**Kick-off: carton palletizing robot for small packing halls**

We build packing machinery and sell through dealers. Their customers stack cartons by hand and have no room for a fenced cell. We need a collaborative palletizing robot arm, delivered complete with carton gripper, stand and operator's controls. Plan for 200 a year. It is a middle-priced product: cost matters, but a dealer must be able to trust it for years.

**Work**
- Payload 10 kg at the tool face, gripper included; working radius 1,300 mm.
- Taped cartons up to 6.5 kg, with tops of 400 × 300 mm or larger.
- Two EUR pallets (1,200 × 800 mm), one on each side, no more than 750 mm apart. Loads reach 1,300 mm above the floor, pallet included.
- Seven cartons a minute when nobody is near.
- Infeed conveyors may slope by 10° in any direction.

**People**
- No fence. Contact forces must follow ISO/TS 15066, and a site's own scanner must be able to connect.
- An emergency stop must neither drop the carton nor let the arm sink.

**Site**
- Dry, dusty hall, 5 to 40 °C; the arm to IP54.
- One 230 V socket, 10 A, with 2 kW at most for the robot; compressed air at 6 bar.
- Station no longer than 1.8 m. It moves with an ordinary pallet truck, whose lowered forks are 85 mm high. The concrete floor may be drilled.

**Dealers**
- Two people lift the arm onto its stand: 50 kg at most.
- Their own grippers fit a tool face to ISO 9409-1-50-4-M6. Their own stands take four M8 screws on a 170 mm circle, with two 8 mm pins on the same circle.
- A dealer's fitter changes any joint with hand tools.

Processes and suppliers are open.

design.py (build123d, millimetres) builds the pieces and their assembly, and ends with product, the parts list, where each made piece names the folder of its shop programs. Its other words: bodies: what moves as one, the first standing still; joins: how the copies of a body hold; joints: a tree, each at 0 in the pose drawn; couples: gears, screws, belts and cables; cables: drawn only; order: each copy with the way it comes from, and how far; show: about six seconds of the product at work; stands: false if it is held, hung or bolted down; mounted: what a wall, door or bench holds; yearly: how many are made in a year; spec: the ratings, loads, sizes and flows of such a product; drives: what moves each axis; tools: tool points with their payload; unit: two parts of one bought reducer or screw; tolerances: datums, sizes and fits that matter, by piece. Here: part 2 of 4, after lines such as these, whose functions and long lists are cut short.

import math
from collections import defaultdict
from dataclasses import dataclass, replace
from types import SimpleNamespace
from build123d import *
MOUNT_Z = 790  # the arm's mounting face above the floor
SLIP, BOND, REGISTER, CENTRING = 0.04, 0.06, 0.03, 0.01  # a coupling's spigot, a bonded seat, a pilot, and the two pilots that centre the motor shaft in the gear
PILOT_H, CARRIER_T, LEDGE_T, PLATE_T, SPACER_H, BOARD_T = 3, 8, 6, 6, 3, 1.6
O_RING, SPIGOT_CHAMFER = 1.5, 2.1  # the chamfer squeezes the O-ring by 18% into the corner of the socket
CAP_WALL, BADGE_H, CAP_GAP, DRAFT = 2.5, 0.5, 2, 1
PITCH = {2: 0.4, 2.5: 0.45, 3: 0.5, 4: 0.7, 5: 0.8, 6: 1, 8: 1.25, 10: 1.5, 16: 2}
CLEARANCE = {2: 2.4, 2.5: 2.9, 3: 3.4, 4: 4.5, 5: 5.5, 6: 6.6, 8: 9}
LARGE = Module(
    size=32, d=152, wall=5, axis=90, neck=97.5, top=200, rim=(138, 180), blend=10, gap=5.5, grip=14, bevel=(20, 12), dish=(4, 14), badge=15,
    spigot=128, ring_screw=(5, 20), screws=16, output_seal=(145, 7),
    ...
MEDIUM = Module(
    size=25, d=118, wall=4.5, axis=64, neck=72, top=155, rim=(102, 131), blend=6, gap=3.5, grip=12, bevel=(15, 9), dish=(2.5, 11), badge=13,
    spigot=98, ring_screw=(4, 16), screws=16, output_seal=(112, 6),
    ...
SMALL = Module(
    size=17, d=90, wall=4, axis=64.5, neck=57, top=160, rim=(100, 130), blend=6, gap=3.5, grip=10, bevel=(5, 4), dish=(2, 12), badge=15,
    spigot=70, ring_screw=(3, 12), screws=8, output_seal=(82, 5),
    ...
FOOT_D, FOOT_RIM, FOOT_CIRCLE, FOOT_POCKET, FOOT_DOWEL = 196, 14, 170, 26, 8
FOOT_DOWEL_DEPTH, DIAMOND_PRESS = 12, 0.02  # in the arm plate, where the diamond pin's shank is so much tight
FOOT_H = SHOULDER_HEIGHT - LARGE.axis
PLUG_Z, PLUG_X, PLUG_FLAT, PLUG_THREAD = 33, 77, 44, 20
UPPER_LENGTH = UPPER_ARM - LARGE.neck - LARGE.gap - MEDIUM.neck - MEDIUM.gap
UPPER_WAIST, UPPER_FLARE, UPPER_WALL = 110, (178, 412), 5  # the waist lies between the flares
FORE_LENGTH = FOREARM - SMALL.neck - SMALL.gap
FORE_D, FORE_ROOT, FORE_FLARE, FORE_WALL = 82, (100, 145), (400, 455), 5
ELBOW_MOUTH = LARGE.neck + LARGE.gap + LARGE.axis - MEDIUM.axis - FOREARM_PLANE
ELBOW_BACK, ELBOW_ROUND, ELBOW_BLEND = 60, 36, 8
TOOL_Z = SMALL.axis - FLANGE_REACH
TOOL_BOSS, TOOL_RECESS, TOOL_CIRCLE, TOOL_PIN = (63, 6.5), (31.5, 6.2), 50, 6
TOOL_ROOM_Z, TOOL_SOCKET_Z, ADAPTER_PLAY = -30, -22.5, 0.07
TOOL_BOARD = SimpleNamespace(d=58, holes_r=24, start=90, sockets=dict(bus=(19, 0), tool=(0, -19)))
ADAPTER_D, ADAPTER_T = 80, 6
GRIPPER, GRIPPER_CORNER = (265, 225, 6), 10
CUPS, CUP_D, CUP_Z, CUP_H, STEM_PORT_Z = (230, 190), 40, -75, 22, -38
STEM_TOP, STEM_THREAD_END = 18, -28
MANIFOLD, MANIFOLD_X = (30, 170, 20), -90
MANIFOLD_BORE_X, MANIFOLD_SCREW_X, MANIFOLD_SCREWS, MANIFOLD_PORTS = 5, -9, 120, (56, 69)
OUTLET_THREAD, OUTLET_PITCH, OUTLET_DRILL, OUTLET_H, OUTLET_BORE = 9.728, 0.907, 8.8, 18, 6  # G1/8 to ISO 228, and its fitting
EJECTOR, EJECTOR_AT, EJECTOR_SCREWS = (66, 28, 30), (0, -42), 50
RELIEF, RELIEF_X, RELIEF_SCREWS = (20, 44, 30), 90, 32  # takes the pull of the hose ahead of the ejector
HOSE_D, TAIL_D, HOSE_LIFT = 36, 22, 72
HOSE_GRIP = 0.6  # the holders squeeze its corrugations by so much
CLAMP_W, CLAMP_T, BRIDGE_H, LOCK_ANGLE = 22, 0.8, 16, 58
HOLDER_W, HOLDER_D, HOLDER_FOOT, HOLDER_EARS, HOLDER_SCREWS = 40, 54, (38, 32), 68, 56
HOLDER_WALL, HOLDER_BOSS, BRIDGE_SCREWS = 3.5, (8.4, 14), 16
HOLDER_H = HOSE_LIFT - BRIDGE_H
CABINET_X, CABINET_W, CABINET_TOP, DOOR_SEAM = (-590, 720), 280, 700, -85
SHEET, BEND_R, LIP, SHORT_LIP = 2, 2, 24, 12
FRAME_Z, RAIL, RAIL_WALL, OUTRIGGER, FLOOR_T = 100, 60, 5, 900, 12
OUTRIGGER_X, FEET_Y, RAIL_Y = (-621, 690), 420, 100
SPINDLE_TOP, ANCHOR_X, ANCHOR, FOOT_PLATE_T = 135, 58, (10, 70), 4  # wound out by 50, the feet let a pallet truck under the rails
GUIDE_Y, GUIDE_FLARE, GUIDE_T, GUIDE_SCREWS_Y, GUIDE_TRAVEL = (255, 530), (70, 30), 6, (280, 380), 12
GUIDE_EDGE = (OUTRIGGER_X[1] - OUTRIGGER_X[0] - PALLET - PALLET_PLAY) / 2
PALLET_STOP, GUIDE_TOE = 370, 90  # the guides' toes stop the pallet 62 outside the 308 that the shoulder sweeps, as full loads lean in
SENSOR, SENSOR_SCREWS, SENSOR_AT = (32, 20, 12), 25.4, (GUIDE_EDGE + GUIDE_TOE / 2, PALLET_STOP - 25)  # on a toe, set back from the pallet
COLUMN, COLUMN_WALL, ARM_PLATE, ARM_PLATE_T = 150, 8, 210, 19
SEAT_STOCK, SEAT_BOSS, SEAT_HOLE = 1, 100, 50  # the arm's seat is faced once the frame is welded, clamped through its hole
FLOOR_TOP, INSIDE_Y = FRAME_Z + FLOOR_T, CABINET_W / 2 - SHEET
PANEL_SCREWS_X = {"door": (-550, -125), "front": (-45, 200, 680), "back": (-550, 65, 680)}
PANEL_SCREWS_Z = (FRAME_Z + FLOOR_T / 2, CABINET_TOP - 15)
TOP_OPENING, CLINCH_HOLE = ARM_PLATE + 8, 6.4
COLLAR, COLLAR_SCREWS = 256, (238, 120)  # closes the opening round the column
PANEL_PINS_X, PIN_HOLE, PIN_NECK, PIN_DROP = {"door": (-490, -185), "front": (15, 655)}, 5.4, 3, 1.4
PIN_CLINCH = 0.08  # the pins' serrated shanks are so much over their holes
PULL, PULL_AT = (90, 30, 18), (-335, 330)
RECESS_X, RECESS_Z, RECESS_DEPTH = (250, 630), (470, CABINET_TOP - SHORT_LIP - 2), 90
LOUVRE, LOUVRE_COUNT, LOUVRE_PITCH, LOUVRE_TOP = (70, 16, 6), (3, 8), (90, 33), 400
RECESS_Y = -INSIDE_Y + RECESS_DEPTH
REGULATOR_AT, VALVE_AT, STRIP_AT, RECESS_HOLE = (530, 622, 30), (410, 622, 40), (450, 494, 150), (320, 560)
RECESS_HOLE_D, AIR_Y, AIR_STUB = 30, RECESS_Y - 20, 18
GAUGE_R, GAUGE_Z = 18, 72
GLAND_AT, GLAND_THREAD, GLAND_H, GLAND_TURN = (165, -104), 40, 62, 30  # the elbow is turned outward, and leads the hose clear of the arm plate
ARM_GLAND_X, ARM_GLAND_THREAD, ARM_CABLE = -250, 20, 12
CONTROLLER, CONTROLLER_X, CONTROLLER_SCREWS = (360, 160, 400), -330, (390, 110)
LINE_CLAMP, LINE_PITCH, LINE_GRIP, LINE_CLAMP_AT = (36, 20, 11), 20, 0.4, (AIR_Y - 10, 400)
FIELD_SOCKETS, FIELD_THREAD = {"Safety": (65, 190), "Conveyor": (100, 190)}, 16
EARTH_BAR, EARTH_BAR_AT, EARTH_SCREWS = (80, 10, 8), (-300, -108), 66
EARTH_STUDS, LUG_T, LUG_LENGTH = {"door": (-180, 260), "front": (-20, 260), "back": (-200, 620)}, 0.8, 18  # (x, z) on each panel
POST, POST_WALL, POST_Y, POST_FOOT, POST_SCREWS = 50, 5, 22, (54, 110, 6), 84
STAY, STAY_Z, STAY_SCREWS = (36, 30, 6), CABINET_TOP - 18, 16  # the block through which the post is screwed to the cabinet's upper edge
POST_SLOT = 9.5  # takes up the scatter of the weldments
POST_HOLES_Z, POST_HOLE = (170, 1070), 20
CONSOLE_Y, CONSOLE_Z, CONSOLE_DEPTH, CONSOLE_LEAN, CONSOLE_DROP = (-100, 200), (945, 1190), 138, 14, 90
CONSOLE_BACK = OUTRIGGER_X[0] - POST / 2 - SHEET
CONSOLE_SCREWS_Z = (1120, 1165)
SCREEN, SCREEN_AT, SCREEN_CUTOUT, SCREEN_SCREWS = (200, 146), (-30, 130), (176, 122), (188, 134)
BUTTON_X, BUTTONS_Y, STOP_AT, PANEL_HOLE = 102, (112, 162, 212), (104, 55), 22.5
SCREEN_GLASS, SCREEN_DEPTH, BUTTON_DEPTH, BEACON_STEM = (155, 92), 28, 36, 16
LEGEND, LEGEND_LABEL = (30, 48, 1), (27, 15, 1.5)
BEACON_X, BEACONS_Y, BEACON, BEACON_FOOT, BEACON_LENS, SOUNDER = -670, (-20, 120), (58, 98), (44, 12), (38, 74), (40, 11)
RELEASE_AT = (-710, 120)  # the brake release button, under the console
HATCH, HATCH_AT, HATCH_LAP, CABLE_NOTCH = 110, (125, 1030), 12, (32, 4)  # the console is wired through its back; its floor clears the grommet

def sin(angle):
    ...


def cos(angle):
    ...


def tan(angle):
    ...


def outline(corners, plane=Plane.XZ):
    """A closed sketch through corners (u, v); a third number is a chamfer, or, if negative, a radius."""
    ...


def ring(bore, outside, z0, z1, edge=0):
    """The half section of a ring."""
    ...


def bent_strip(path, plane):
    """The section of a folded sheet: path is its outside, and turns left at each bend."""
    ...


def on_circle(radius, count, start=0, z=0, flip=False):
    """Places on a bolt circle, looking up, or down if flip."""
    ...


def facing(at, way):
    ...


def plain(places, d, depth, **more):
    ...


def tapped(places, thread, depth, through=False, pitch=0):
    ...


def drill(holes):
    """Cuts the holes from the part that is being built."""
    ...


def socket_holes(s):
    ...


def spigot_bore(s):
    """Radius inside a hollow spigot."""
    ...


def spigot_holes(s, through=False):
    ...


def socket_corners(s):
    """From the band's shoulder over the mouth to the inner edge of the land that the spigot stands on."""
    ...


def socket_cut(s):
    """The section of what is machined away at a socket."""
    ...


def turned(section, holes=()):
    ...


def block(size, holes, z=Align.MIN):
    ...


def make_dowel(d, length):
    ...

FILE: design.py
def make_diamond_pin():
    """Its head is relieved along x, toward the round dowel, and so only stops the foot from turning"""
    with BuildPart() as part:
        add(make_dowel(FOOT_DOWEL, 20))
        revolve(ring(0, FOOT_DOWEL + DIAMOND_PRESS, 2, FOOT_DOWEL_DEPTH), Axis.Z)
        with BuildSketch(Plane.XY.offset(FOOT_DOWEL_DEPTH)):
            Circle(FOOT_DOWEL)
            Polygon((3, 0), (0, 5.5), (-3, 0), (0, -5.5), align=None, mode=Mode.SUBTRACT)
        extrude(amount=10, mode=Mode.SUBTRACT)
    return part.part


# ================================================================ Foot, links and tool flange
def foot_section():
    """In the coordinates of J1: the mounting face lies at -FOOT_H."""
    s, low = LARGE, -FOOT_H
    land = s.spigot / 2 - 3
    with BuildSketch(Plane.XZ) as sketch:
        with BuildLine():
            top, rim = (s.neck_r, s.spigot_z - 6), (FOOT_D / 2, low + FOOT_RIM)
            RadiusArc(top, rim, -62)
            Polyline(rim, (FOOT_D / 2, low + 1), (FOOT_D / 2 - 1, low), (land + 11, low), (land + 11, low + 8), (land, low + 19),  # the hollow
                     (land, s.spigot_z), (s.neck_r, s.spigot_z), top)
        make_face()
        add(outline([(s.spigot / 2, s.spigot_z), *socket_corners(s)[:3]], Plane.XY))
    return sketch.sketch


def foot_holes():
    bolts = plain(on_circle(FOOT_CIRCLE / 2, 4, 45, FOOT_RIM - FOOT_H), CLEARANCE[8], FOOT_RIM)
    return bolts, plain(on_circle(FOOT_CIRCLE / 2, 2, 90, -FOOT_H, True), FOOT_DOWEL, 10, ream=True, through=False)


PLUG_PLACE = facing((-PLUG_X, 0, PLUG_Z - FOOT_H), (-1, 0, 0))


def foot_side_holes():
    return socket_holes(LARGE) + tapped([PLUG_PLACE], PLUG_THREAD, PLUG_X - LARGE.spigot / 2 + 4.5, True, 1.5)


def make_foot():
    with BuildPart() as part:
        revolve(foot_section(), Axis.Z)
        with BuildSketch(Plane.XY.offset(FOOT_RIM - FOOT_H)):
            with PolarLocations(FOOT_CIRCLE / 2 + 3 + FOOT_POCKET / 2, 4, 45):
                SlotCenterToCenter(FOOT_POCKET, FOOT_POCKET)
            with Locations((-PLUG_X - 20, 0)):
                RectangleRounded(40, PLUG_FLAT, 8.5)
        extrude(amount=FOOT_H, mode=Mode.SUBTRACT)
        drill([*foot_holes()[0], *foot_holes()[1], *foot_side_holes()])
    return part.part


UPPER_TOP = Pos(0, 0, UPPER_LENGTH) * Rot(180, 0, 0)  # the coupling at the elbow


def upper_arm_waist():
    """The half section of the waisted body between the two shoulders."""
    root, waist, top = LARGE.neck_r, UPPER_WAIST / 2, MEDIUM.neck_r
    with BuildSketch(Plane.XZ) as sketch:
        with BuildLine():
            TangentArc((waist, UPPER_FLARE[0]), (root, 0), tangent=(0, -1))
            Line((waist, UPPER_FLARE[0]), (waist, UPPER_FLARE[1]))
            TangentArc((waist, UPPER_FLARE[1]), (top, UPPER_LENGTH), tangent=(0, 1))
            Polyline((top, UPPER_LENGTH), (0, UPPER_LENGTH), (0, 0), (root, 0))
        make_face()
    return sketch.sketch


def spigot_section(s):
    return outline([(0, s.spigot_z), ((s.spigot - SLIP) / 2, s.spigot_z, SPIGOT_CHAMFER), ((s.spigot - SLIP) / 2, 0), (0, 0)])


def upper_arm_room():
    """The half section of the hollow, which narrows at 45 degrees into both spigots"""
    a, b, waist, low, high = spigot_bore(LARGE), spigot_bore(MEDIUM), UPPER_WAIST / 2 - UPPER_WALL, LARGE.spigot_z, UPPER_LENGTH - MEDIUM.spigot_z
    widest, last = (a + 14, 18), (waist, UPPER_LENGTH - 4 - waist + b)
    with BuildSketch(Plane.XZ) as sketch:
        with BuildLine():
            TangentArc((waist, UPPER_FLARE[0]), widest, tangent=(0, -1))
            Polyline((waist, UPPER_FLARE[0]), last, (b, UPPER_LENGTH - 4), (b, high), (0, high), (0, low), (a, low), (a, 4), widest)
        make_face()
        fillet([sketch.vertices().sort_by_distance(corner)[0] for corner in (widest, last)], 8)
    return sketch.sketch


def upper_arm_holes():
    return spigot_holes(LARGE, True) + [h.at(UPPER_TOP) for h in spigot_holes(MEDIUM, True)]


def make_upper_arm():
    with BuildPart() as part:
        revolve(upper_arm_waist(), Axis.Z)
        revolve(spigot_section(LARGE), Axis.Z)
        revolve(UPPER_TOP * spigot_section(MEDIUM), Axis.Z)
        revolve(upper_arm_room(), Axis.Z, mode=Mode.SUBTRACT)
        drill(upper_arm_holes())
    return part.part


# The forearm lies along x, and J3 along z.
FORE_SOCKET = Pos(0, 0, ELBOW_MOUTH)
FORE_END = Location(Plane((FORE_LENGTH, 0, 0), x_dir=(0, 0, -1), z_dir=(-1, 0, 0)))


def forearm_body(wall=0, top=ELBOW_MOUTH - MEDIUM.gap, end=FORE_LENGTH):
    """The elbow's domed barrel blended into the tube, or with a wall the room inside them."""
    root, tube, wrist, barrel = FORE_ROOT[0] / 2 - wall, FORE_D / 2 - wall, SMALL.neck_r - wall, MEDIUM.neck_r - wall
    with BuildPart() as part:
        revolve(Rot(0, 0, 180) * outline([(0, wall - ELBOW_BACK), (barrel, wall - ELBOW_BACK, wall - ELBOW_ROUND), (barrel, top, -3 * bool(wall)), (0, top)]), Axis.Z)
        with BuildSketch(Plane.XZ):
            with BuildLine():
                TangentArc((FORE_ROOT[1], -tube), (0, -root), tangent=(-1, 0))
                FilletPolyline((FORE_ROOT[1], -tube), (FORE_FLARE[0], -tube), (FORE_FLARE[1], -wrist), (end, -wrist), radius=150)
                Polyline((end, -wrist), (end, 0), (0, 0), (0, -root))
            make_face()
        revolve(axis=Axis.X)
        if wall:
            fillet(part.edges().filter_by(GeomType.CIRCLE).sort_by(Axis.X)[-1], 3)
        else:
            fillet(part.edges().filter_by(GeomType.BSPLINE), ELBOW_BLEND)
    return part.part


def forearm_room():
    """The hollow, which narrows into the socket and the spigot"""
    land, bore, top = MEDIUM.spigot / 2 - 3, spigot_bore(SMALL), ELBOW_MOUTH + MEDIUM.spigot_z
    with BuildPart() as part:
        add(forearm_body(FORE_WALL, top - 5, FORE_LENGTH - 6))
        revolve(ring(0, 2 * land, 0, top), Axis.Z)
        revolve(FORE_END * ring(0, 2 * bore, SMALL.spigot_z, 10), Axis.X)
    return part.part


def forearm_holes():
    return [h.at(FORE_SOCKET) for h in socket_holes(MEDIUM)] + [h.at(FORE_END) for h in spigot_holes(SMALL, True)]


def make_forearm():
    with BuildPart() as part:
        add(forearm_body())
        revolve(FORE_END * spigot_section(SMALL), Axis.X)
        add(forearm_room(), mode=Mode.SUBTRACT)
        revolve(FORE_SOCKET * socket_cut(MEDIUM), Axis.Z, mode=Mode.SUBTRACT)
        drill(forearm_holes())
    return part.part


def tool_flange_section():
    """In the coordinates of J6. The face is ISO 9409-1-50-4-M6."""
    s, body = SMALL, TOOL_Z + TOOL_BOSS[1]
    return outline([(0, TOOL_Z + TOOL_RECESS[1]), (TOOL_RECESS[0] / 2, TOOL_Z + TOOL_RECESS[1]), (TOOL_RECESS[0] / 2, TOOL_Z, 1), (TOOL_BOSS[0] / 2, TOOL_Z, 1), (TOOL_BOSS[0] / 2, body),
                    (s.neck_r, body, 1.5), (s.neck_r, s.spigot_z), *socket_corners(s), (s.spigot / 2 - 3, TOOL_ROOM_Z), (0, TOOL_ROOM_Z)])


def tool_screw_places(z):
    return on_circle(TOOL_CIRCLE / 2, 4, 45, z, True)


def tool_pin_place(z):
    return on_circle(TOOL_CIRCLE / 2, 1, 0, z, True)


TOOL_SOCKET = facing((0, -SMALL.neck_r, TOOL_SOCKET_Z), (0, -1, 0))


def tool_face_holes():
    return tapped(tool_screw_places(TOOL_Z), 6, 10) + plain(tool_pin_place(TOOL_Z), TOOL_PIN, 7, ream=True, through=False)


def tool_side_holes():
    return socket_holes(SMALL) + tapped([TOOL_SOCKET], 8, SMALL.neck_r - SMALL.spigot / 2 + 3.5, True, 1)


def tool_board_places(z):
    return on_circle(TOOL_BOARD.holes_r, 3, TOOL_BOARD.start, z)


def tool_room_holes():
    return tapped(tool_board_places(TOOL_ROOM_Z), 3, 7)


def make_tool_flange():
    return turned(tool_flange_section(), tool_face_holes() + tool_side_holes() + tool_room_holes())


def make_tool_board():
    """Stands between the bus and the tool socket"""
    with BuildPart() as part:
        with BuildSketch():
            Circle(TOOL_BOARD.d / 2)
            with Locations(*tool_board_places(0)):
                Circle(1.6, mode=Mode.SUBTRACT)
        extrude(amount=BOARD_T)
    return part.part


# ================================================================ Gripper
def adapter_section():
    """Its spigot centres it in the ISO 9409-1 recess."""
    r = (TOOL_RECESS[0] - ADAPTER_PLAY) / 2
    return outline([(10, -ADAPTER_T, 0.5), (ADAPTER_D / 2, -ADAPTER_T, 0.5), (ADAPTER_D / 2, 0, 0.5), (r, 0), (r, 5, 0.8), (10, 5, 0.5)])


def adapter_holes():
    return plain(tool_screw_places(-ADAPTER_T), CLEARANCE[6], ADAPTER_T) + plain(tool_pin_place(-ADAPTER_T), TOOL_PIN, ADAPTER_T, ream=True)


def make_gripper_adapter():
    return turned(adapter_section(), adapter_holes())


CUP_PLACES = [(i * CUPS[0] / 2, j * CUPS[1] / 2) for i in (-1, 1) for j in (-1, 1)]
UNIT_SCREWS = [(MANIFOLD_X + MANIFOLD_SCREW_X, j * MANIFOLD_SCREWS / 2) for j in (-1, 1)] + [(EJECTOR_AT[0] + i * EJECTOR_SCREWS / 2, EJECTOR_AT[1]) for i in (-1, 1)]
UNIT_SCREWS += [(RELIEF_X, EJECTOR_AT[1] + j * RELIEF_SCREWS / 2) for j in (-1, 1)]


def make_gripper_plate():
    with BuildPart() as part:
        with BuildSketch():
            RectangleRounded(*GRIPPER[:2], GRIPPER_CORNER)
            with PolarLocations(TOOL_CIRCLE / 2, 4, 45):
                Circle(CLEARANCE[6] / 2, mode=Mode.SUBTRACT)
            with Locations((TOOL_CIRCLE / 2, 0)):
                Circle(TOOL_PIN / 2 + 0.15, mode=Mode.SUBTRACT)
            with Locations(*CUP_PLACES):
                Circle(5.25, mode=Mode.SUBTRACT)
            with Locations(*UNIT_SCREWS):
                Circle(CLEARANCE[5] / 2, mode=Mode.SUBTRACT)
        extrude(amount=GRIPPER[2])
    return part.part


OUTLET_PLACE, *PORT_PLACES = [facing((MANIFOLD[0] / 2, y, -MANIFOLD[2] / 2), (1, 0, 0)) for y in (EJECTOR_AT[1], *(j * p for j in (-1, 1) for p in MANIFOLD_PORTS))]
MANIFOLD_ENDS = [facing((MANIFOLD_BORE_X, j * MANIFOLD[1] / 2, -MANIFOLD[2] / 2), (0, j, 0)) for j in (-1, 1)]


def manifold_holes():
    """A gallery drilled from both ends, the cups' four ports and the wide outlet into it, and two screws beside it"""
    gallery = [replace(h, d=6.8, depth=MANIFOLD[1] / 2 + 1) for h in tapped(MANIFOLD_ENDS, 8, 10)]
    outlet = [replace(h, d=OUTLET_DRILL) for h in tapped([OUTLET_PLACE], OUTLET_THREAD, 9.5, pitch=OUTLET_PITCH)]
    ports = [replace(h, depth=MANIFOLD[0] / 2 - MANIFOLD_BORE_X + 1) for h in tapped(PORT_PLACES, 5, 9.5) + outlet]
    return gallery + ports + tapped([Pos(MANIFOLD_SCREW_X, j * MANIFOLD_SCREWS / 2, 0) for j in (-1, 1)], 5, 12)


def make_manifold():
    return block(MANIFOLD, manifold_holes(), Align.MAX)


def ejector_holes():
    return tapped([Pos(i * EJECTOR_SCREWS / 2, 0, 0) for i in (-1, 1)], 5, 12)


def relief_holes():
    return tapped(on_circle(RELIEF_SCREWS / 2, 2, 90), 5, 12)


def make_hose_relief():
    """Its rib in the hose's corrugation is left out"""
    return block(RELIEF, relief_holes() + plain([facing((RELIEF[0] / 2, 0, -EJECTOR[2] / 2), (1, 0, 0))], TAIL_D, RELIEF[0]), Align.MAX)


def make_cup_stem():
    """A sprung stem with its push-in port toward +x."""
    low = CUP_Z + CUP_H
    with BuildPart() as part:
        revolve(outline([(0, STEM_TOP), (5, STEM_TOP, 0.6), (5, STEM_THREAD_END), (3.5, STEM_THREAD_END), (3.5, STEM_PORT_Z + 6), (7, STEM_PORT_Z + 6, 1), (7, STEM_PORT_Z - 7, 1),
                         (4.5, STEM_PORT_Z - 7), (4.5, low), (2.5, low), (2.5, STEM_PORT_Z + 3), (0, STEM_PORT_Z + 3)]), Axis.Z)
        revolve(Pos(0, 0, STEM_PORT_Z) * Rot(0, 90, 0) * ring(0, 11, 4, 24, 0.8), Axis((0, 0, STEM_PORT_Z), (1, 0, 0)))
        drill(plain([facing((24, 0, STEM_PORT_Z), (1, 0, 0))], 3, 24))
    return part.part


def make_suction_cup():
    r, high = CUP_D / 2, CUP_H
    return turned(outline([(r, 0), (r, 0.8), (0.5 * r, 6), (0.8 * r, 10, -1), (0.4 * r, 14), (0.4 * r, high, 0.8), (2.5, high), (2.5, high + 6), (1.3, high + 6), (1.3, 14),
                           (0.33 * r, 13), (0.66 * r, 10), (0.36 * r, 6), (r - 1.2, 0)]))


def make_push_in_fitting():
    bore, r, high = OUTLET_BORE / 2, OUTLET_THREAD / 2, OUTLET_H
    return turned(outline([(bore, -5), (r, -5, 0.6), (r, 0), (7, 0), (7, high - 2, 0.8), (5.5, high - 2), (5.5, high), (bore, high)]))


def make_flow_valve():
    """The rush of air from a cup that doesn't seal throws its ball onto the seat, and leaves a bypass of 0.7. Ball and spring are left out"""
    return turned(outline([(1.2, -5), (2.5, -5, 0.4), (2.5, 0), (5, 0), (5, 13, 0.8), (3.6, 13), (3.6, 15), (1.2, 15), (1.2, 8), (2.5, 8), (2.5, 2.5), (1.2, 1.2)]))


# ================================================================ Hose holders: z along the hose, x away from the link
def make_clamp_band(d):
    return turned(ring(d, d + 2 * CLAMP_T, -CLAMP_W / 2, CLAMP_W / 2))


def make_clamp_lock(d):
    """The band's T-bolt between its two trunnions, and the tapped bridge for the holder, tied by a strap."""
    r = d / 2 + CLAMP_T
    with BuildPart() as part:
        revolve(ring(2 * r - 2, 2 * r + 2, 1 - CLAMP_W / 2, CLAMP_W / 2 - 1), Axis.Z, LOCK_ANGLE + 15)
        with Locations((d / 2 + BRIDGE_H, 0, 0)):
            Box(BRIDGE_H + 3, HOLDER_FOOT[0], CLAMP_W, align=(Align.MAX, Align.CENTER, Align.CENTER))
        with Locations(*[Rot(0, 0, LOCK_ANGLE) * Pos(math.sqrt((r + 5) ** 2 - 15 ** 2), side * 15, 0) for side in (-1, 1)]):
            Cylinder(5.5, CLAMP_W)
        with Locations(Rot(0, 0, LOCK_ANGLE) * Pos(r + 4.5, 4, 0) * Rot(90, 0, 0)):
            Cylinder(3, 52)
        Cylinder(r, 2 * CLAMP_W, mode=Mode.SUBTRACT)
        drill(bridge_holes(d))
    return part.part


def bridge_holes(d):
    return tapped([facing((d / 2 + BRIDGE_H, side * BRIDGE_SCREWS / 2, 0), (1, 0, 0)) for side in (-1, 1)], 5, 11)


def drawn_prism(wide, high, deep, y=0, z=0, corner=0, taper=DRAFT):
    """Narrows from the parting at x = 0 toward -x."""
    with BuildSketch(Plane.YZ) as sketch:
        with Locations((y, z)):
            RectangleRounded(wide, high, corner) if corner else Rectangle(wide, high)
    return Solid.extrude_taper(sketch.sketch.face(), (-deep, 0, 0), taper)


def ear_places(x):
    return [facing((x, side * HOLDER_SCREWS / 2, 0), (1, 0, 0)) for side in (-1, 1)]


def collar_body():
    """The outside of half a collar on the -x side of the hose: shell, a rib at each end, and the flange with both ears."""
    ribs = [drawn_prism(HOLDER_EARS, 3, HOLDER_D / 2, z=side * (HOLDER_W / 2 - 3.5)) for side in (-1, 1)]
    with BuildPart() as part:
        add(ribs)
        Cylinder(HOLDER_D / 2, HOLDER_W, mode=Mode.INTERSECT)
        add(drawn_prism(HOLDER_EARS, HOLDER_W, HOLDER_WALL, corner=3, taper=3 * DRAFT))
        add(drawn_prism(HOLDER_EARS, HOLDER_W, HOLDER_D / 2, taper=3 * DRAFT) & Solid.make_cylinder((HOSE_D - HOSE_GRIP) / 2 + HOLDER_WALL, 2 * HOLDER_W, Plane.XY.offset(-HOLDER_W)))
    return part.part


def collar_room(hole, deep):
    with BuildPart() as part:
        Cylinder((HOSE_D - HOSE_GRIP) / 2, HOLDER_W + 2)
        Box(2, HOLDER_EARS, HOLDER_W, align=(Align.MIN, Align.CENTER, Align.CENTER))
        with Locations(*ear_places(0)):
            Cone(hole / 2 - 0.01 * deep, hole / 2, deep, align=(Align.CENTER, Align.CENTER, Align.MAX))
    return part.part


def holder_body():
    """The collar on its tower, with a boss under each ear."""
    d, high = HOLDER_BOSS
    with BuildPart() as part:
        add([collar_body(), drawn_prism(*HOLDER_FOOT, HOLDER_H, corner=5)])
        with Locations(*ear_places(0)):
            Cone(d / 2 - high * tan(DRAFT), d / 2, high, align=(Align.CENTER, Align.CENTER, Align.MAX))
    return part.part


def bridge_screw_places():
    return [facing((HOLDER_WALL - HOLDER_H, side * BRIDGE_SCREWS / 2, 0), (1, 0, 0)) for side in (-1, 1)]


def holder_room():
    with BuildPart() as part:
        add([collar_room(3.5, HOLDER_BOSS[1]), drawn_prism(*(size - 2 * HOLDER_WALL for size in HOLDER_FOOT), HOLDER_H - HOLDER_WALL, corner=2.5)])
        with Locations(*bridge_screw_places()):
            Cone(2.75, 2.8, HOLDER_WALL, align=(Align.CENTER, Align.CENTER, Align.MAX))
    return part.part


def cap_room():
    return collar_room(4.7, HOLDER_WALL)


def hollowed(body, room):
    with BuildPart() as part:
        add(body)
        add(room, mode=Mode.SUBTRACT)
    return part.part


def make_hose_holder():
    return hollowed(holder_body(), holder_room())


def make_holder_cap():
    return hollowed(collar_body(), cap_room())


def make_tapping_screw():
    return turned(outline([(0, -16), (0.4, -16), (2.1, -12.6), (2.1, 0), (4, 0), (4, 3.5, -1.5), (0, 3.5)]))


# ================================================================ Frame
def box_tube(size, wall, length, holes=()):
    with BuildPart() as part:
        with BuildSketch():
            RectangleRounded(size, size, 2 * wall)
            RectangleRounded(size - 2 * wall, size - 2 * wall, wall, mode=Mode.SUBTRACT)
        extrude(amount=length)
        if holes:
            drill(holes)
    return part.part


RAIL_LENGTH = OUTRIGGER_X[1] - OUTRIGGER_X[0] - RAIL
COLUMN_H = MOUNT_Z - ARM_PLATE_T - FLOOR_TOP
POST_Z = FRAME_Z + POST_FOOT[2]
POST_H = CONSOLE_Z[1] - SHEET - BEND_R - 1 - POST_Z


def outrigger_holes():
    """Along z, with its top toward +y: a foot and a pallet guide at each end, and the post's two screws."""
    feet = [facing((0, side * RAIL / 2, OUTRIGGER / 2 + j * FEET_Y), (0, side, 0)) for j in (-1, 1) for side in (-1, 1)]
    post = [facing((0, RAIL / 2, OUTRIGGER / 2 - POST_Y + j * POST_SCREWS / 2), (0, 1, 0)) for j in (-1, 1)]
    guides = [facing((0, RAIL / 2, OUTRIGGER / 2 + j * y), (0, 1, 0)) for j in (-1, 1) for y in GUIDE_SCREWS_Y]
    return plain(feet, 17, RAIL_WALL) + tapped(post, 5, RAIL_WALL, True) + tapped(guides, 6, RAIL_WALL, True)


def post_holes():
    cables = [facing((side * POST / 2, 0, z - POST_Z), (side, 0, 0)) for side, z in zip((1, -1), POST_HOLES_Z)]
    screws = [(0, z) for z in CONSOLE_SCREWS_Z] + [(j * STAY_SCREWS / 2, STAY_Z) for j in (-1, 1)]
    return plain(cables, POST_HOLE, POST_WALL) + tapped([facing((POST / 2, y, z - POST_Z), (1, 0, 0)) for y, z in screws], 5, POST_WALL, True)


def make_outrigger():
    return box_tube(RAIL, RAIL_WALL, OUTRIGGER, outrigger_holes())


def make_rail():
    return box_tube(RAIL, RAIL_WALL, RAIL_LENGTH)


def make_column():
    return box_tube(COLUMN, COLUMN_WALL, COLUMN_H)


def make_post():
    return box_tube(POST, POST_WALL, POST_H, post_holes())


def panel_screw_places(panel, y, z):
    side = 1 if panel == "back" else -1
    return [facing((x, side * y, z), (0, side, 0)) for x in PANEL_SCREWS_X[panel]]


CONTROLLER_PLACES = [(CONTROLLER_X + i * CONTROLLER_SCREWS[0] / 2, j * CONTROLLER_SCREWS[1] / 2) for i in (-1, 1) for j in (-1, 1)]
EARTH_PLACES = [(EARTH_BAR_AT[0] + i * EARTH_SCREWS / 2, EARTH_BAR_AT[1]) for i in (-1, 1)]


def floor_holes():
    edges = [p for panel in PANEL_SCREWS_X for p in panel_screw_places(panel, INSIDE_Y, FLOOR_T / 2)]
    return tapped(edges, 5, 10) + tapped([Pos(x, y, FLOOR_T) for x, y in CONTROLLER_PLACES], 6, FLOOR_T, True) + tapped([Pos(x, y, FLOOR_T) for x, y in EARTH_PLACES], 5, FLOOR_T, True)


def make_floor_plate():
    with BuildPart() as part:
        with BuildSketch():
            with Locations((sum(CABINET_X) / 2, 0)):
                RectangleRounded(CABINET_X[1] - CABINET_X[0] - 2 * SHEET - 2, 2 * INSIDE_Y, 3)
            Circle(25, mode=Mode.SUBTRACT)  # vents the column
        extrude(amount=FLOOR_T)
        drill(floor_holes())
    return part.part


def arm_plate_holes():
    return tapped(on_circle(FOOT_CIRCLE / 2, 4, 45, ARM_PLATE_T), 8, ARM_PLATE_T, True) + plain(on_circle(FOOT_CIRCLE / 2, 2, 90, ARM_PLATE_T), FOOT_DOWEL, FOOT_DOWEL_DEPTH, ream=True, through=False)


def make_arm_plate(faced=True):
    with BuildPart() as part:
        with BuildSketch():
            RectangleRounded(ARM_PLATE, ARM_PLATE, 8)
            Circle(SEAT_HOLE / 2, mode=Mode.SUBTRACT)
        extrude(amount=ARM_PLATE_T + SEAT_STOCK)
        if faced:
            revolve(ring(SEAT_BOSS, 2 * ARM_PLATE, ARM_PLATE_T, ARM_PLATE_T + SEAT_STOCK), Axis.Z, mode=Mode.SUBTRACT)
        drill(arm_plate_holes())
    return part.part


def make_hole_plug():
    """Drawn free, 3% over its hole."""
    r = SEAT_HOLE / 2
    return turned(outline([(0, 0), (r - 5, 0), (r - 5, -10), (1.03 * r, -10, 1.5), (1.03 * r, 0), (r + 4, 0), (r + 4, 3, -1), (0, 3)]))


def make_post_foot():
    with BuildPart() as part:
        with BuildSketch():
            RectangleRounded(*POST_FOOT[:2], 5)
            with GridLocations(0, POST_SCREWS, 1, 2):
                SlotOverall(POST_SLOT, CLEARANCE[5], mode=Mode.SUBTRACT)
        extrude(amount=POST_FOOT[2])
    return part.part


def make_post_stay():
    with BuildPart() as part:
        with BuildSketch():
            RectangleRounded(*STAY[:2], 5)
            with GridLocations(STAY_SCREWS, 0, 2, 1):
                Circle(3.25, mode=Mode.SUBTRACT)
        extrude(amount=STAY[2])
    return part.part


def make_tube_plug():
    """Its ribs are drawn as one skirt, at their fitted size"""
    with BuildPart() as part:
        with BuildSketch():
            RectangleRounded(RAIL, RAIL, 2 * RAIL_WALL)
        extrude(amount=4)
        chamfer(part.edges().group_by(Axis.Z)[-1], 1.5)
        with BuildSketch():
            RectangleRounded(RAIL - 2 * RAIL_WALL + 0.06, RAIL - 2 * RAIL_WALL + 0.06, RAIL_WALL)
            RectangleRounded(RAIL - 2 * RAIL_WALL - 4, RAIL - 2 * RAIL_WALL - 4, RAIL_WALL - 2, mode=Mode.SUBTRACT)
        extrude(amount=-14)
    return part.part


def make_levelling_foot():
    """Its plate swivels under the spindle, and has a lug for the floor anchor toward +x; the two are drawn as one"""
    with BuildPart() as part:
        with BuildSketch():
            with BuildLine():
                CenterArc((0, 0), 40, 60, 240)
                CenterArc((ANCHOR_X, 0), 14, -60, 120)
                Line((40 * cos(60), 40 * sin(60)), (ANCHOR_X + 14 * cos(60), 14 * sin(60)))
                Line((40 * cos(60), -40 * sin(60)), (ANCHOR_X + 14 * cos(60), -14 * sin(60)))
            make_face()
            with Locations((ANCHOR_X, 0)):
                Circle(ANCHOR[0] / 2 + 0.5, mode=Mode.SUBTRACT)
        extrude(amount=FOOT_PLATE_T)
        revolve(outline([(0, FOOT_PLATE_T), (36, FOOT_PLATE_T), (14, 8), (8, 8), (8, SPINDLE_TOP, 1), (0, SPINDLE_TOP)]), Axis.Z)
        with BuildSketch(Plane.XY.offset(8)):
            RegularPolygon(12, 6, major_radius=False)
        extrude(amount=6)
    return part.part


def make_floor_anchor():
    """A concrete screw with a flanged hexagon head; the part of its shank that lies in the floor is left out"""
    d = ANCHOR[0]
    with BuildPart() as part:
        revolve(outline([(0, -FOOT_PLATE_T), (d / 2, -FOOT_PLATE_T), (d / 2, 0), (d, 0), (d, 2), (0, 2)]), Axis.Z)
        with BuildSketch():
            RegularPolygon(0.75 * d, 6, major_radius=False)
        extrude(amount=0.9 * d)
    return part.part


def sensor_places(z):
    return on_circle(SENSOR_SCREWS / 2, 2, 0, z)


def guide_holes():
    return tapped([Pos(*SENSOR_AT) * p for p in sensor_places(GUIDE_T)], 3, GUIDE_T, True)


def make_pallet_sensor():
    """Its window looks along y."""
    with BuildPart() as part:
        add(block(SENSOR, plain(sensor_places(SENSOR[2]), CLEARANCE[3], SENSOR[2])))
        with Locations((0, SENSOR[1] / 2, SENSOR[2] / 2)):
            Box(SENSOR[0] / 2, 1, SENSOR[2] - 4, mode=Mode.SUBTRACT)
    return part.part


def make_pallet_guide():
    """Lies on an outrigger with x toward the pallet, whose stringer board runs along its edge and butts on its toe; turned over, it serves the other hand."""
    edge, toe, back, (y0, y1), (long, wide) = GUIDE_EDGE, GUIDE_EDGE + GUIDE_TOE, -18, GUIDE_Y, GUIDE_FLARE
    with BuildPart() as part:
        with BuildSketch():
            add(outline([(back, y0, -5), (toe, y0, -20), (toe, PALLET_STOP, -8), (edge, PALLET_STOP, -3), (edge, y1 - long, -20), (edge - wide, y1, -8), (back, y1, -8)], Plane.XY))
            for y, width in (*((y, CLEARANCE[6]) for y in GUIDE_SCREWS_Y), (FEET_Y, 19)):
                with Locations((GUIDE_TRAVEL / 2 - 1, y)):
                    SlotCenterToCenter(GUIDE_TRAVEL, width, mode=Mode.SUBTRACT)
        extrude(amount=GUIDE_T)
        drill(guide_holes())
    return part.part


# ================================================================ Cabinet
def stud_place(panel):
    """On the panel's outer face, looking in."""
    (x, z), side = EARTH_STUDS[panel], 1 if panel == "back" else -1
    return Location(Plane((x, side * CABINET_W / 2, z), x_dir=(0, 0, -1), z_dir=(0, -side, 0)))


def pin_places(panel, y, z):
    return [facing((x, -y, z), (0, -1, 0)) for x in PANEL_PINS_X[panel]]


def make_hanging_pin():
    """Clinched in flush from the panel's face; its head stands behind the hood's lip"""
    r, shank, neck, head = PIN_HOLE / 2, (PIN_HOLE + PIN_CLINCH) / 2, PIN_NECK / 2, -2 * SHEET - 0.5
    return turned(outline([(0, 0), (shank, 0), (shank, -SHEET), (neck, -SHEET), (neck, head), (r - 0.05, head), (r - 0.05, head - 2, 0.8), (0, head - 2)]))

def make_door_pull():
    """A pocket that snaps into the door"""
    wide, high, deep = PULL
    with BuildPart() as part:
        with BuildSketch():
            RectangleRounded(wide + 10, high + 10, 6)
        extrude(amount=2)
        with BuildSketch():
            RectangleRounded(wide - 0.4, high - 0.4, 3)
        extrude(amount=-deep)
        for side in (-1, 1):
            extrude(outline([(side * (high / 2 - 0.5), -SHEET), (side * (high / 2 + 0.5), -SHEET), (side * (high / 2 - 0.5), -SHEET - 5)], Plane.YZ), 12, both=True)
        with BuildSketch(Plane.XY.offset(2)):
            RectangleRounded(wide - 3.4, high - 3.4, 2)
        extrude(amount=-deep - 0.5, mode=Mode.SUBTRACT)
    return part.part


def make_cabinet_hood():
    """Back, top, and a lip behind the front panels, which is cut back over the recess."""
    path = [(CABINET_W / 2, FRAME_Z), (CABINET_W / 2, CABINET_TOP), (-INSIDE_Y, CABINET_TOP), (-INSIDE_Y, CABINET_TOP - LIP)]
    with BuildPart() as part:
        extrude(bent_strip(path, Plane.YZ.offset(CABINET_X[0] + SHEET)), CABINET_X[1] - CABINET_X[0] - 2 * SHEET, dir=(1, 0, 0))
        with BuildSketch(Plane.XY.offset(CABINET_TOP)):
            RectangleRounded(TOP_OPENING, TOP_OPENING, 8)
            with Locations(GLAND_AT):
                Circle(GLAND_THREAD / 2 + 0.5)
            with Locations((ARM_GLAND_X, 0)):
                Circle(ARM_GLAND_THREAD / 2 + 0.25)
        extrude(amount=-SHEET, mode=Mode.SUBTRACT)
        with Locations((sum(RECESS_X) / 2, -INSIDE_Y, CABINET_TOP - SHORT_LIP)):
            Box(RECESS_X[1] - RECESS_X[0] + 2 * SHEET + 2, 3 * SHEET, LIP, align=(Align.CENTER, Align.CENTER, Align.MAX), mode=Mode.SUBTRACT)
        drill(plain(panel_screw_places("back", CABINET_W / 2, PANEL_SCREWS_Z[0]), CLEARANCE[5], SHEET) + plain([stud_place("back") * Rot(180, 0, 0)], 5, SHEET))
        drill(plain([p for panel in PANEL_PINS_X for places in (panel_screw_places, pin_places) for p in places(panel, INSIDE_Y, PANEL_SCREWS_Z[1])] + collar_places(CABINET_TOP), CLINCH_HOLE, SHEET))
    return part.part


def collar_places(z):
    return [Pos(i * COLLAR_SCREWS[0] / 2, j * COLLAR_SCREWS[1] / 2, z) for i in (-1, 1) for j in (-1, 1)]


def make_column_collar():
    """One of two halves."""
    with BuildPart() as part:
        with BuildSketch():
            RectangleRounded(COLLAR, COLLAR, 8)
            RectangleRounded(COLUMN + 3, COLUMN + 3, 2 * COLUMN_WALL, mode=Mode.SUBTRACT)
            with Locations(*collar_places(0)):
                Circle(3, mode=Mode.SUBTRACT)
            split(bisect_by=Plane.XZ.offset(0.25))
        extrude(amount=SHEET)
    return part.part


def make_cabinet_end(toward):
    """Flat in y and z of the cabinet, with a vent and a hole for cables; one end takes the post's stay, the other the air tube, its clamp and two sockets"""
    far_holes = [(POST_HOLE, (AIR_Y, REGULATOR_AT[1])), (CLINCH_HOLE, LINE_CLAMP_AT), *((FIELD_THREAD + 0.3, at) for at in FIELD_SOCKETS.values())]
    with BuildPart() as part:
        with BuildSketch():
            add(outline([(-CABINET_W / 2, FRAME_Z), (CABINET_W / 2, FRAME_Z), (CABINET_W / 2, CABINET_TOP, -BEND_R - SHEET), (-CABINET_W / 2, CABINET_TOP)], Plane.XY))
            with Locations((POST_Y, POST_HOLES_Z[0])):
                Circle(POST_HOLE / 2, mode=Mode.SUBTRACT)
            if toward == "console":
                with Locations((POST_Y, STAY_Z)), GridLocations(STAY_SCREWS, 0, 2, 1):
                    SlotOverall(POST_SLOT, CLEARANCE[5], 90, mode=Mode.SUBTRACT)
            else:
                for d, at in far_holes:
                    with Locations(at):
                        Circle(d / 2, mode=Mode.SUBTRACT)
            with Locations((0, 290)), GridLocations(140, 14, 2, 8):
                SlotOverall(70, 6, mode=Mode.SUBTRACT)
        extrude(amount=SHEET)
    return part.part


def panel_span(panel):
    return (CABINET_X[0] + SHEET + 1, DOOR_SEAM - 1.5) if panel == "door" else (DOOR_SEAM + 1.5, CABINET_X[1] - SHEET - 1)


def panel_holes(panel):
    """(diameter, x, z) for screws, earth stud and hanging pins."""
    screws = [(6, x, z) for x in PANEL_SCREWS_X[panel] for z in PANEL_SCREWS_Z]
    return [*screws, (5, *EARTH_STUDS[panel]), *((PIN_HOLE, x, PANEL_SCREWS_Z[1] - PIN_DROP) for x in PANEL_PINS_X[panel])]


def louvre_grid():
    """The middle of the lowest louvre on the left."""
    return sum(RECESS_X) / 2 - LOUVRE_PITCH[0] * (LOUVRE_COUNT[0] - 1) / 2, LOUVRE_TOP - LOUVRE_PITCH[1] * (LOUVRE_COUNT[1] - 1)


def louvre_hood():
    """Stands on z = 0, and is highest along its lower edge, where the sheet is cut."""
    long, wide, high = LOUVRE
    with BuildPart() as part:
        extrude(outline([(-wide / 2, 0), (wide / 2, 0), (-wide / 2, high)], Plane.YZ), long / 2, both=True)
        extrude(outline([(-long / 2, 0), (long / 2, 0), (long / 2 - high, high), (high - long / 2, high)]), wide, both=True, mode=Mode.INTERSECT)
    return part.part


def make_front_panel(panel):
    """Flat in x and z of the cabinet."""
    (x0, x1), hood = panel_span(panel), louvre_hood()
    with BuildPart() as part:
        with BuildSketch():
            with Locations(((x0 + x1) / 2, (FRAME_Z + CABINET_TOP) / 2)):
                Rectangle(x1 - x0, CABINET_TOP - FRAME_Z)
            for d, *at in panel_holes(panel):
                with Locations(tuple(at)):
                    Circle(d / 2, mode=Mode.SUBTRACT)
            if panel == "front":
                with Locations((sum(RECESS_X) / 2, sum(RECESS_Z) / 2)):
                    RectangleRounded(RECESS_X[1] - RECESS_X[0], RECESS_Z[1] - RECESS_Z[0], 3, mode=Mode.SUBTRACT)
            else:
                with Locations(PULL_AT):
                    RectangleRounded(*PULL[:2], 3, mode=Mode.SUBTRACT)
        extrude(amount=SHEET)
        if panel == "front":
            for z, mode in ((SHEET, Mode.ADD), (0, Mode.SUBTRACT)):
                with Locations((*louvre_grid(), z)), GridLocations(*LOUVRE_PITCH, *LOUVRE_COUNT, align=Align.MIN):
                    add(hood, mode=mode)
    return part.part


def recess_screw_places(unit, y):
    x, z, apart = unit
    return [facing((x + side * apart / 2, y, z), (0, 1, 0)) for side in (-1, 1)]


def air_way(x, way=1):
    """The air tube comes straight through the cabinet's end and the recess's side to the regulator"""
    return facing((x, AIR_Y, REGULATOR_AT[1]), (way, 0, 0))


def recess_path():
    x0, x1 = RECESS_X[0] - SHEET, RECESS_X[1] + SHEET
    return [(x1, -INSIDE_Y), (x1, RECESS_Y + SHEET), (x0, RECESS_Y + SHEET), (x0, -INSIDE_Y)]


def make_recess_wall():
    with BuildPart() as part:
        extrude(bent_strip(recess_path(), Plane.XY.offset(RECESS_Z[0])), RECESS_Z[1] - RECESS_Z[0], dir=(0, 0, 1))
        drill(plain([p for unit in (REGULATOR_AT, VALVE_AT, STRIP_AT) for p in recess_screw_places(unit, RECESS_Y + SHEET)], CLEARANCE[5], SHEET))
        drill(plain([facing((RECESS_HOLE[0], RECESS_Y + SHEET, RECESS_HOLE[1]), (0, 1, 0))], RECESS_HOLE_D, SHEET))
        drill(plain([air_way(RECESS_X[1] + SHEET)], POST_HOLE, SHEET))
    return part.part


def make_recess_floor():
    with BuildPart() as part:
        extrude(outline([(*p, -(BEND_R + SHEET) * (0 < k < 3)) for k, p in enumerate(recess_path())], Plane.XY), SHEET, dir=(0, 0, 1))
    return part.part


def unit_holes(unit):
    """In a unit that stands on z = 0."""
    return tapped(on_circle(unit[2] / 2, 2, 0, 0, True), 5, 10)


def air_ports(wide):
    """A push-in fitting for 8 mm tube on each side of a unit."""
    return [facing((side * wide / 2, 0, RECESS_Y - AIR_Y), (side, 0, 0)) * turned(outline([(0, 0), (7.5, 0), (7.5, AIR_STUB - 3, 1), (6, AIR_STUB - 3), (6, AIR_STUB), (4, AIR_STUB), (4, 3), (0, 3)])) for side in (-1, 1)]


def make_filter_regulator():
    """Body, knob, bowl and gauge; y is up."""
    ports = air_ports(50)
    with BuildPart() as part:
        Box(50, 44, 50, align=(Align.CENTER, Align.CENTER, Align.MIN))
        add(ports)
        revolve(Pos(0, 0, 25) * outline([(0, -72), (19, -72, -10), (19, 20), (14, 20), (14, 62, 2), (0, 62)], Plane.XY), Axis((0, 0, 25), (0, 1, 0)))
        revolve(outline([(0, 50), (8, 50), (8, 56), (21, 56), (21, GAUGE_Z + 2, 1), (GAUGE_R, GAUGE_Z + 2), (GAUGE_R, GAUGE_Z), (0, GAUGE_Z)]), Axis.Z)
        drill(unit_holes(REGULATOR_AT))
    return part.part


def make_gauge_dial():
    """With a tick for each of its 10 bar, and its hand at 6."""
    with BuildPart() as part:
        with BuildSketch(Plane.XY.offset(GAUGE_Z)):
            Circle(GAUGE_R)
        extrude(amount=0.6)
        with BuildSketch(Plane.XY.offset(GAUGE_Z + 0.6)):
            with PolarLocations(GAUGE_R - 3, 11, -45, 270, endpoint=True):
                Rectangle(4, 0.8)
        extrude(amount=-0.3, mode=Mode.SUBTRACT)
        with BuildSketch(Plane.XY.offset(GAUGE_Z + 0.6)):
            Circle(2)
            Rectangle(GAUGE_R - 6, 1.2, 225 - 6 * 27, align=(Align.MIN, Align.CENTER))
        extrude(amount=0.8)
    return part.part


def make_air_valve():
    ports = air_ports(60)
    with BuildPart() as part:
        Box(60, 28, 36, align=(Align.CENTER, Align.CENTER, Align.MIN))
        add(ports)
        with Locations((0, 14, 4)):
            Box(24, 36, 28, align=(Align.CENTER, Align.MIN, Align.MIN))
        drill(unit_holes(VALVE_AT))
    return part.part


def make_power_strip():
    with BuildPart() as part:
        Box(210, 42, 60, align=(Align.CENTER, Align.CENTER, Align.MIN))
        fillet(part.edges().filter_by(Axis.Z), 5)
        with BuildSketch(Plane.XY.offset(60)):
            with GridLocations(48, 0, 4, 1):
                RectangleRounded(32, 28, 4)
        extrude(amount=-4, mode=Mode.SUBTRACT)
        with BuildSketch(Plane.XY.offset(56)):
            with GridLocations(48, 0, 4, 1), Locations((-9.5, -3), (9.5, -3), (0, 7)):
                Circle(2.5)
        extrude(amount=-20, mode=Mode.SUBTRACT)
        drill(unit_holes(STRIP_AT))
    return part.part


def make_hose_elbow():
    """A conduit gland that turns toward -x."""
    bend = 30
    with BuildPart() as part:
        with BuildLine(Plane.XZ):
            FilletPolyline((0, 0), (0, GLAND_H), (-65, GLAND_H), radius=bend)
        with BuildSketch():
            Circle(HOSE_D / 2 + 6)
            Circle(HOSE_D / 2 + 0.3, mode=Mode.SUBTRACT)
        sweep()
        revolve(outline([(16, -14), (GLAND_THREAD / 2, -14, 0.8), (GLAND_THREAD / 2, 0), (28, 0), (28, 8, 1), (16, 8)]), Axis.Z)
    return part.part


def make_cable_gland():
    r, bore = ARM_GLAND_THREAD / 2, ARM_CABLE / 2
    return turned(outline([(bore + 2, -10), (r, -10, 0.8), (r, 0), (13, 0), (13, 5), (r, 5), (r, 8), (12.5, 8), (12.5, 24, -6), (bore, 24), (bore, 12), (bore + 2, 10)]))


def make_grommet(hole, wall):
    """Its lip is buttoned through the hole, and catches behind the wall."""
    r = hole / 2
    return turned(outline([(r - 2, -wall - 2.5), (r - 0.5, -wall - 2.5), (r + 0.8, -wall - 0.5), (r + 0.8, -wall), (r + 0.25, -wall), (r + 0.25, 0), (r + 2.5, 0), (r + 2.5, 2, -0.8), (r - 2, 2, -1)]))


def make_line_clamp():
    """Squeezes cord and tube, which run along y. Its two halves are drawn as one"""
    lines = [facing((side * LINE_PITCH / 2, LINE_CLAMP[1] / 2, LINE_CLAMP[2] / 2), (0, 1, 0)) for side in (-1, 1)]
    return block(LINE_CLAMP, plain(lines, 8 - LINE_GRIP, LINE_CLAMP[1]) + plain([Pos(0, 0, LINE_CLAMP[2])], CLEARANCE[5], LINE_CLAMP[2]))


def make_field_socket():
    """M12, A-coded, to IEC 61076-2-101."""
    r = FIELD_THREAD / 2
    return turned(outline([(0, -12), (r, -12, 0.8), (r, 0), (10, 0), (10, 4), (7.5, 4), (7.5, 13, 0.5), (6, 13), (6, 5), (4, 5), (4, 12), (0, 12)]))


def make_earth_bar():
    return block(EARTH_BAR, plain(on_circle(EARTH_SCREWS / 2, 2, 0, EARTH_BAR[2]), CLEARANCE[5], EARTH_BAR[2]))


def make_earth_lug():
    """A ring with its crimp barrel toward +x."""
    with BuildPart() as part:
        with BuildSketch():
            Circle(5)
            Rectangle(LUG_LENGTH, 4, align=(Align.MIN, Align.CENTER))
            Circle(2.65, mode=Mode.SUBTRACT)
        extrude(amount=LUG_T)
        with Locations(Pos(LUG_LENGTH, 0, 2.8) * Rot(0, -90, 0)):
            Cylinder(2.6, 9, align=(Align.CENTER, Align.CENTER, Align.MIN))
    return part.part


def make_air_coupling():
    return turned(outline([(4, 0), (7.5, 0, 1), (7.5, 22), (6, 22), (6, 30), (4.8, 31), (4.8, 34), (6, 35), (6, 37), (5, 38), (5, 42, 0.5), (3.6, 42), (3.6, 16), (4, 16)]))


def make_controller():
    """A case with a flange at each end"""
    with BuildPart() as part:
        Box(*CONTROLLER, align=(Align.CENTER, Align.CENTER, Align.MIN))
        Box(CONTROLLER_SCREWS[0] + 20, CONTROLLER[1], 3, align=(Align.CENTER, Align.CENTER, Align.MIN))
        drill(plain([Pos(x - CONTROLLER_X, y, 3) for x, y in CONTROLLER_PLACES], CLEARANCE[6], 3))
    return part.part


def make_mains_plug():
    with BuildPart() as part:
        revolve(outline([(0, 0), (7, 0), (18, 25), (18, 45, 1), (0, 45)]), Axis.Z)
        with Locations(*on_circle(9.5, 2, 90, 45)):
            Cylinder(2.4, 19, align=(Align.CENTER, Align.CENTER, Align.MIN))
    return part.part


def make_foot_socket():
    return turned(outline([(0, -12), (PLUG_THREAD / 2, -12, 0.8), (PLUG_THREAD / 2, 0), (15, 0), (15, 4), (12, 4), (12, 22), (9, 22), (9, 8), (0, 8)]))


def make_arm_plug():
    return turned(outline([(0, 8), (9, 8), (9, 22), (12, 22), (12, 10), (17.5, 10, 1), (17.5, 34, 1), (15, 34), (15, 62), (9, 76), (9, 92, 1), (0, 92)]))


def make_tool_socket():
    return turned(outline([(0, -12), (4, -12, 0.5), (4, 0), (5, 0), (5, 2), (4, 2), (4, 5), (2.8, 5), (2.8, 1), (0, 1)]))


# ================================================================ Console
CONSOLE_FRONT = CONSOLE_BACK - CONSOLE_DEPTH
CONSOLE_REAR = OUTRIGGER_X[0] + POST / 2 + SHEET
CONSOLE_FACE = Location(Plane((CONSOLE_FRONT, sum(CONSOLE_Y) / 2, CONSOLE_Z[0]), x_dir=(0, -1, 0), z_dir=(-cos(CONSOLE_LEAN), 0, sin(CONSOLE_LEAN))))
BUTTON_PLACES = [CONSOLE_FACE * Pos(BUTTON_X, y) for y in BUTTONS_Y] + [CONSOLE_FACE * Pos(*STOP_AT)]
BEACON_PLACES = [Pos(BEACON_X, y, CONSOLE_Z[1]) for y in BEACONS_Y]
RELEASE_PLACE = facing((*RELEASE_AT, CONSOLE_Z[0]), (0, 0, -1))
SCREEN_PLACES = [Pos(i * SCREEN_SCREWS[0] / 2, j * SCREEN_SCREWS[1] / 2) for i in (-1, 1) for j in (-1, 1)]
CONSOLE_SCREW_PLACES = [facing((CONSOLE_REAR, POST_Y, z), (1, 0, 0)) for z in CONSOLE_SCREWS_Z]


def console_path():
    low, top = CONSOLE_Z
    return [(CONSOLE_REAR, top - CONSOLE_DROP), (CONSOLE_REAR, top), (CONSOLE_FRONT + (top - low) * tan(CONSOLE_LEAN), top), (CONSOLE_FRONT, low), (CONSOLE_BACK, low)]


def make_console_shell():
    screen = CONSOLE_FACE * Pos(*SCREEN_AT)
    with BuildPart() as part:
        extrude(bent_strip(console_path(), Plane.XZ.offset(-CONSOLE_Y[0] - SHEET)), CONSOLE_Y[1] - CONSOLE_Y[0] - 2 * SHEET, dir=(0, 1, 0))
        with BuildSketch(Plane(screen)):
            RectangleRounded(*SCREEN_CUTOUT, 2)
        extrude(amount=-SHEET, mode=Mode.SUBTRACT)
        with BuildSketch(Plane.XY.offset(CONSOLE_Z[0])):
            with Locations((CONSOLE_BACK, POST_Y)):
                RectangleRounded(2 * CABLE_NOTCH[1], CABLE_NOTCH[0], 2)
        extrude(amount=SHEET, mode=Mode.SUBTRACT)
        drill(plain([*BUTTON_PLACES, *BEACON_PLACES, RELEASE_PLACE], PANEL_HOLE, SHEET) + plain([screen * p for p in SCREEN_PLACES], CLEARANCE[4], SHEET) + plain(CONSOLE_SCREW_PLACES, CLEARANCE[5], SHEET))
    return part.part


def make_console_side():
    """Flat in x and z of the cabinet."""
    path = console_path()
    with BuildPart() as part:
        extrude(outline([*((*p, -(BEND_R + SHEET) * (0 < k < 4)) for k, p in enumerate(path)), (CONSOLE_BACK, path[0][1], -2)], Plane.XY), SHEET, dir=(0, 0, 1))
    return part.part


def hatch_places(z):
    return [Pos(HATCH_AT[0] + i * (HATCH + HATCH_LAP) / 2, HATCH_AT[1] + j * (HATCH + HATCH_LAP) / 2, z) for i in (-1, 1) for j in (-1, 1)]


def hatch_holes():
    return tapped(hatch_places(SHEET), 4, SHEET, True)


def make_hatch_cover():
    with BuildPart() as part:
        with BuildSketch():
            with Locations(HATCH_AT):
                RectangleRounded(HATCH + 2 * HATCH_LAP, HATCH + 2 * HATCH_LAP, 6)
            with Locations(*hatch_places(0)):
                Circle(2.4, mode=Mode.SUBTRACT)
        extrude(amount=SHEET)
    return part.part


def make_console_back():
    """Flat in y and z of the cabinet."""
    with BuildPart() as part:
        with BuildSketch():
            with Locations((sum(CONSOLE_Y) / 2, sum(CONSOLE_Z) / 2 - 1.5)):
                RectangleRounded(CONSOLE_Y[1] - CONSOLE_Y[0] - 2 * SHEET - 2, CONSOLE_Z[1] - CONSOLE_Z[0] - 3, 2)
            with Locations((POST_Y, POST_HOLES_Z[1])):
                Circle(POST_HOLE / 2, mode=Mode.SUBTRACT)
            with Locations(HATCH_AT):
                RectangleRounded(HATCH, HATCH, 10, mode=Mode.SUBTRACT)
        extrude(amount=SHEET)
        drill(hatch_holes())
    return part.part


def screen_holes():
    return tapped([p * Rot(180, 0, 0) for p in SCREEN_PLACES], 4, 7)


def make_touch_screen():
    """Bezel and case; the glass lies in the bezel."""
    with BuildPart() as part:
        with BuildSketch():
            RectangleRounded(*SCREEN, 5)
        extrude(amount=11)
        with Locations((0, 0, 11)):
            Box(*SCREEN_GLASS, 2, mode=Mode.SUBTRACT)
        with BuildSketch():
            RectangleRounded(SCREEN_CUTOUT[0] - 1, SCREEN_CUTOUT[1] - 1, 3)
        extrude(amount=-SCREEN_DEPTH)
        drill(screen_holes())
    return part.part


def make_screen_glass():
    with BuildPart() as part:
        Box(*SCREEN_GLASS, 1, align=(Align.CENTER, Align.CENTER, Align.MIN))
    return part.part


def panel_device(head, depth):
    """A 22 mm device: its head above the panel, its thread below."""
    return turned(outline([(0, -depth), (10, -depth), (10, -14), (11, -14), (11, 0), *head]))


def make_push_button():
    return panel_device([(15, 0), (15, 9, 1.5), (11.5, 9), (11.5, 13, -2), (0, 13)], BUTTON_DEPTH)


def make_stop_button():
    return panel_device([(14, 0), (14, 26), (20, 26), (20, 40, -6), (0, 42)], BUTTON_DEPTH)


def make_stop_collar():
    return turned(outline([(14, 0), (30, 0), (30, 14, -4), (26, 14), (26, 4), (14, 4)]))


def make_legend_plate():
    """Lies under a button's bezel, and holds a label above it."""
    wide, high, thick = LEGEND
    with BuildPart() as part:
        with BuildSketch():
            with Locations((0, (high - wide) / 2)):
                RectangleRounded(wide, high, 2)
            Circle(PANEL_HOLE / 2, mode=Mode.SUBTRACT)
        extrude(amount=thick)
        with Locations((0, high - wide / 2 - 1.5, thick)):
            Box(*LEGEND_LABEL, align=(Align.CENTER, Align.MAX, Align.MIN))
    return part.part


def make_beacon_base():
    """With the mouth of its sounder toward the operator."""
    r, high, (foot, low) = BEACON[0] / 2, BEACON_LENS[0], BEACON_FOOT
    with BuildPart() as part:
        add(panel_device([(foot / 2, 0), (foot / 2, low), (r, low, -4), (r, high, 1), (0, high)], BEACON_STEM))
        with Locations((-r, 0, (low + high) / 2 + 2)):
            Box(24, *SOUNDER, mode=Mode.SUBTRACT)
    return part.part


def make_beacon_lens():
    return turned(ring(BEACON[0] - 6, BEACON[0] - 2, *BEACON_LENS))


def make_beacon_cap():
    r, low, high = BEACON[0] / 2, BEACON_LENS[1], BEACON[1]
    return turned(outline([(0, low), (r, low, 1), (r, high, -4), (0, high)]))


# ================================================================ Where everything stands
PIECES, PLACES, BODIES, JOINS = {}, defaultdict(list), defaultdict(list), []
X, Y, Z = (1, 0, 0), (0, 1, 0), (0, 0, 1)
DOWN = (0, 0, -1)
SILVER, WHITE, CABINET_GREY, CONSOLE_WHITE = "#b2b5b8 paint", "#e6e7e8 paint", "#7d7f82 paint", "#c9cbc2 paint"


def made(name, material, finish, folder=None, **more):
    PIECES[name] = {"folder": folder or name.lower().replace(" ", "_"), "material": material, "finish": finish, **more}
    return name


def bought(name, what, material, finish, grams, threads=(), **more):
    PIECES[name] = {"bought": what, "material": material, "finish": finish, "grams": grams, **({"threads": list(threads)} if threads else {}), **more}
    return name


def standard(name, what):
    PIECES[name] = {"bought": what}
    return name


def screw(d, length, kind="ISO4762", lock="thread lock"):
    word = {"ISO4762": "Cap screw", "ISO7380": "Button screw", "ISO10642": "Countersunk screw", "ISO4026": "Plug screw"}[kind]
    return standard(f"{word} M{d:g}x{length} {lock}", f"{kind} M{d:g}x{length}")


def thread(male, d, z0, z1, pitch=0):
    return {"male": male, "d": d, "pitch": pitch or PITCH[d], "from": [0, 0, z0], "to": [0, 0, z1]}


def threads_of(holes):
    return [{"male": False, "d": h.tap, "pitch": h.pitch, "from": point(h.place), "to": point(h.place, (0, 0, -h.tap_depth))} for h in holes]


def point(frame, at=(0, 0, 0)):
    return [round(v, 4) for v in (frame * Pos(*at)).position]


def way(frame, along=Z):
    return [round(v, 6) for v in (frame * Pos(*along)).position - frame.position]


def put(piece, body, place):
    """Registers a copy, and gives its name."""
    PLACES[piece].append(place)
    BODIES[body].append(name := f"{piece}-{len(PLACES[piece])}")
    return name


def step(copies, frame=None, along=Z, travel=60):
    return {"put": [copies] if isinstance(copies, str) else copies, **({"from": way(frame, along), "travel": travel} if frame is not None else {})}
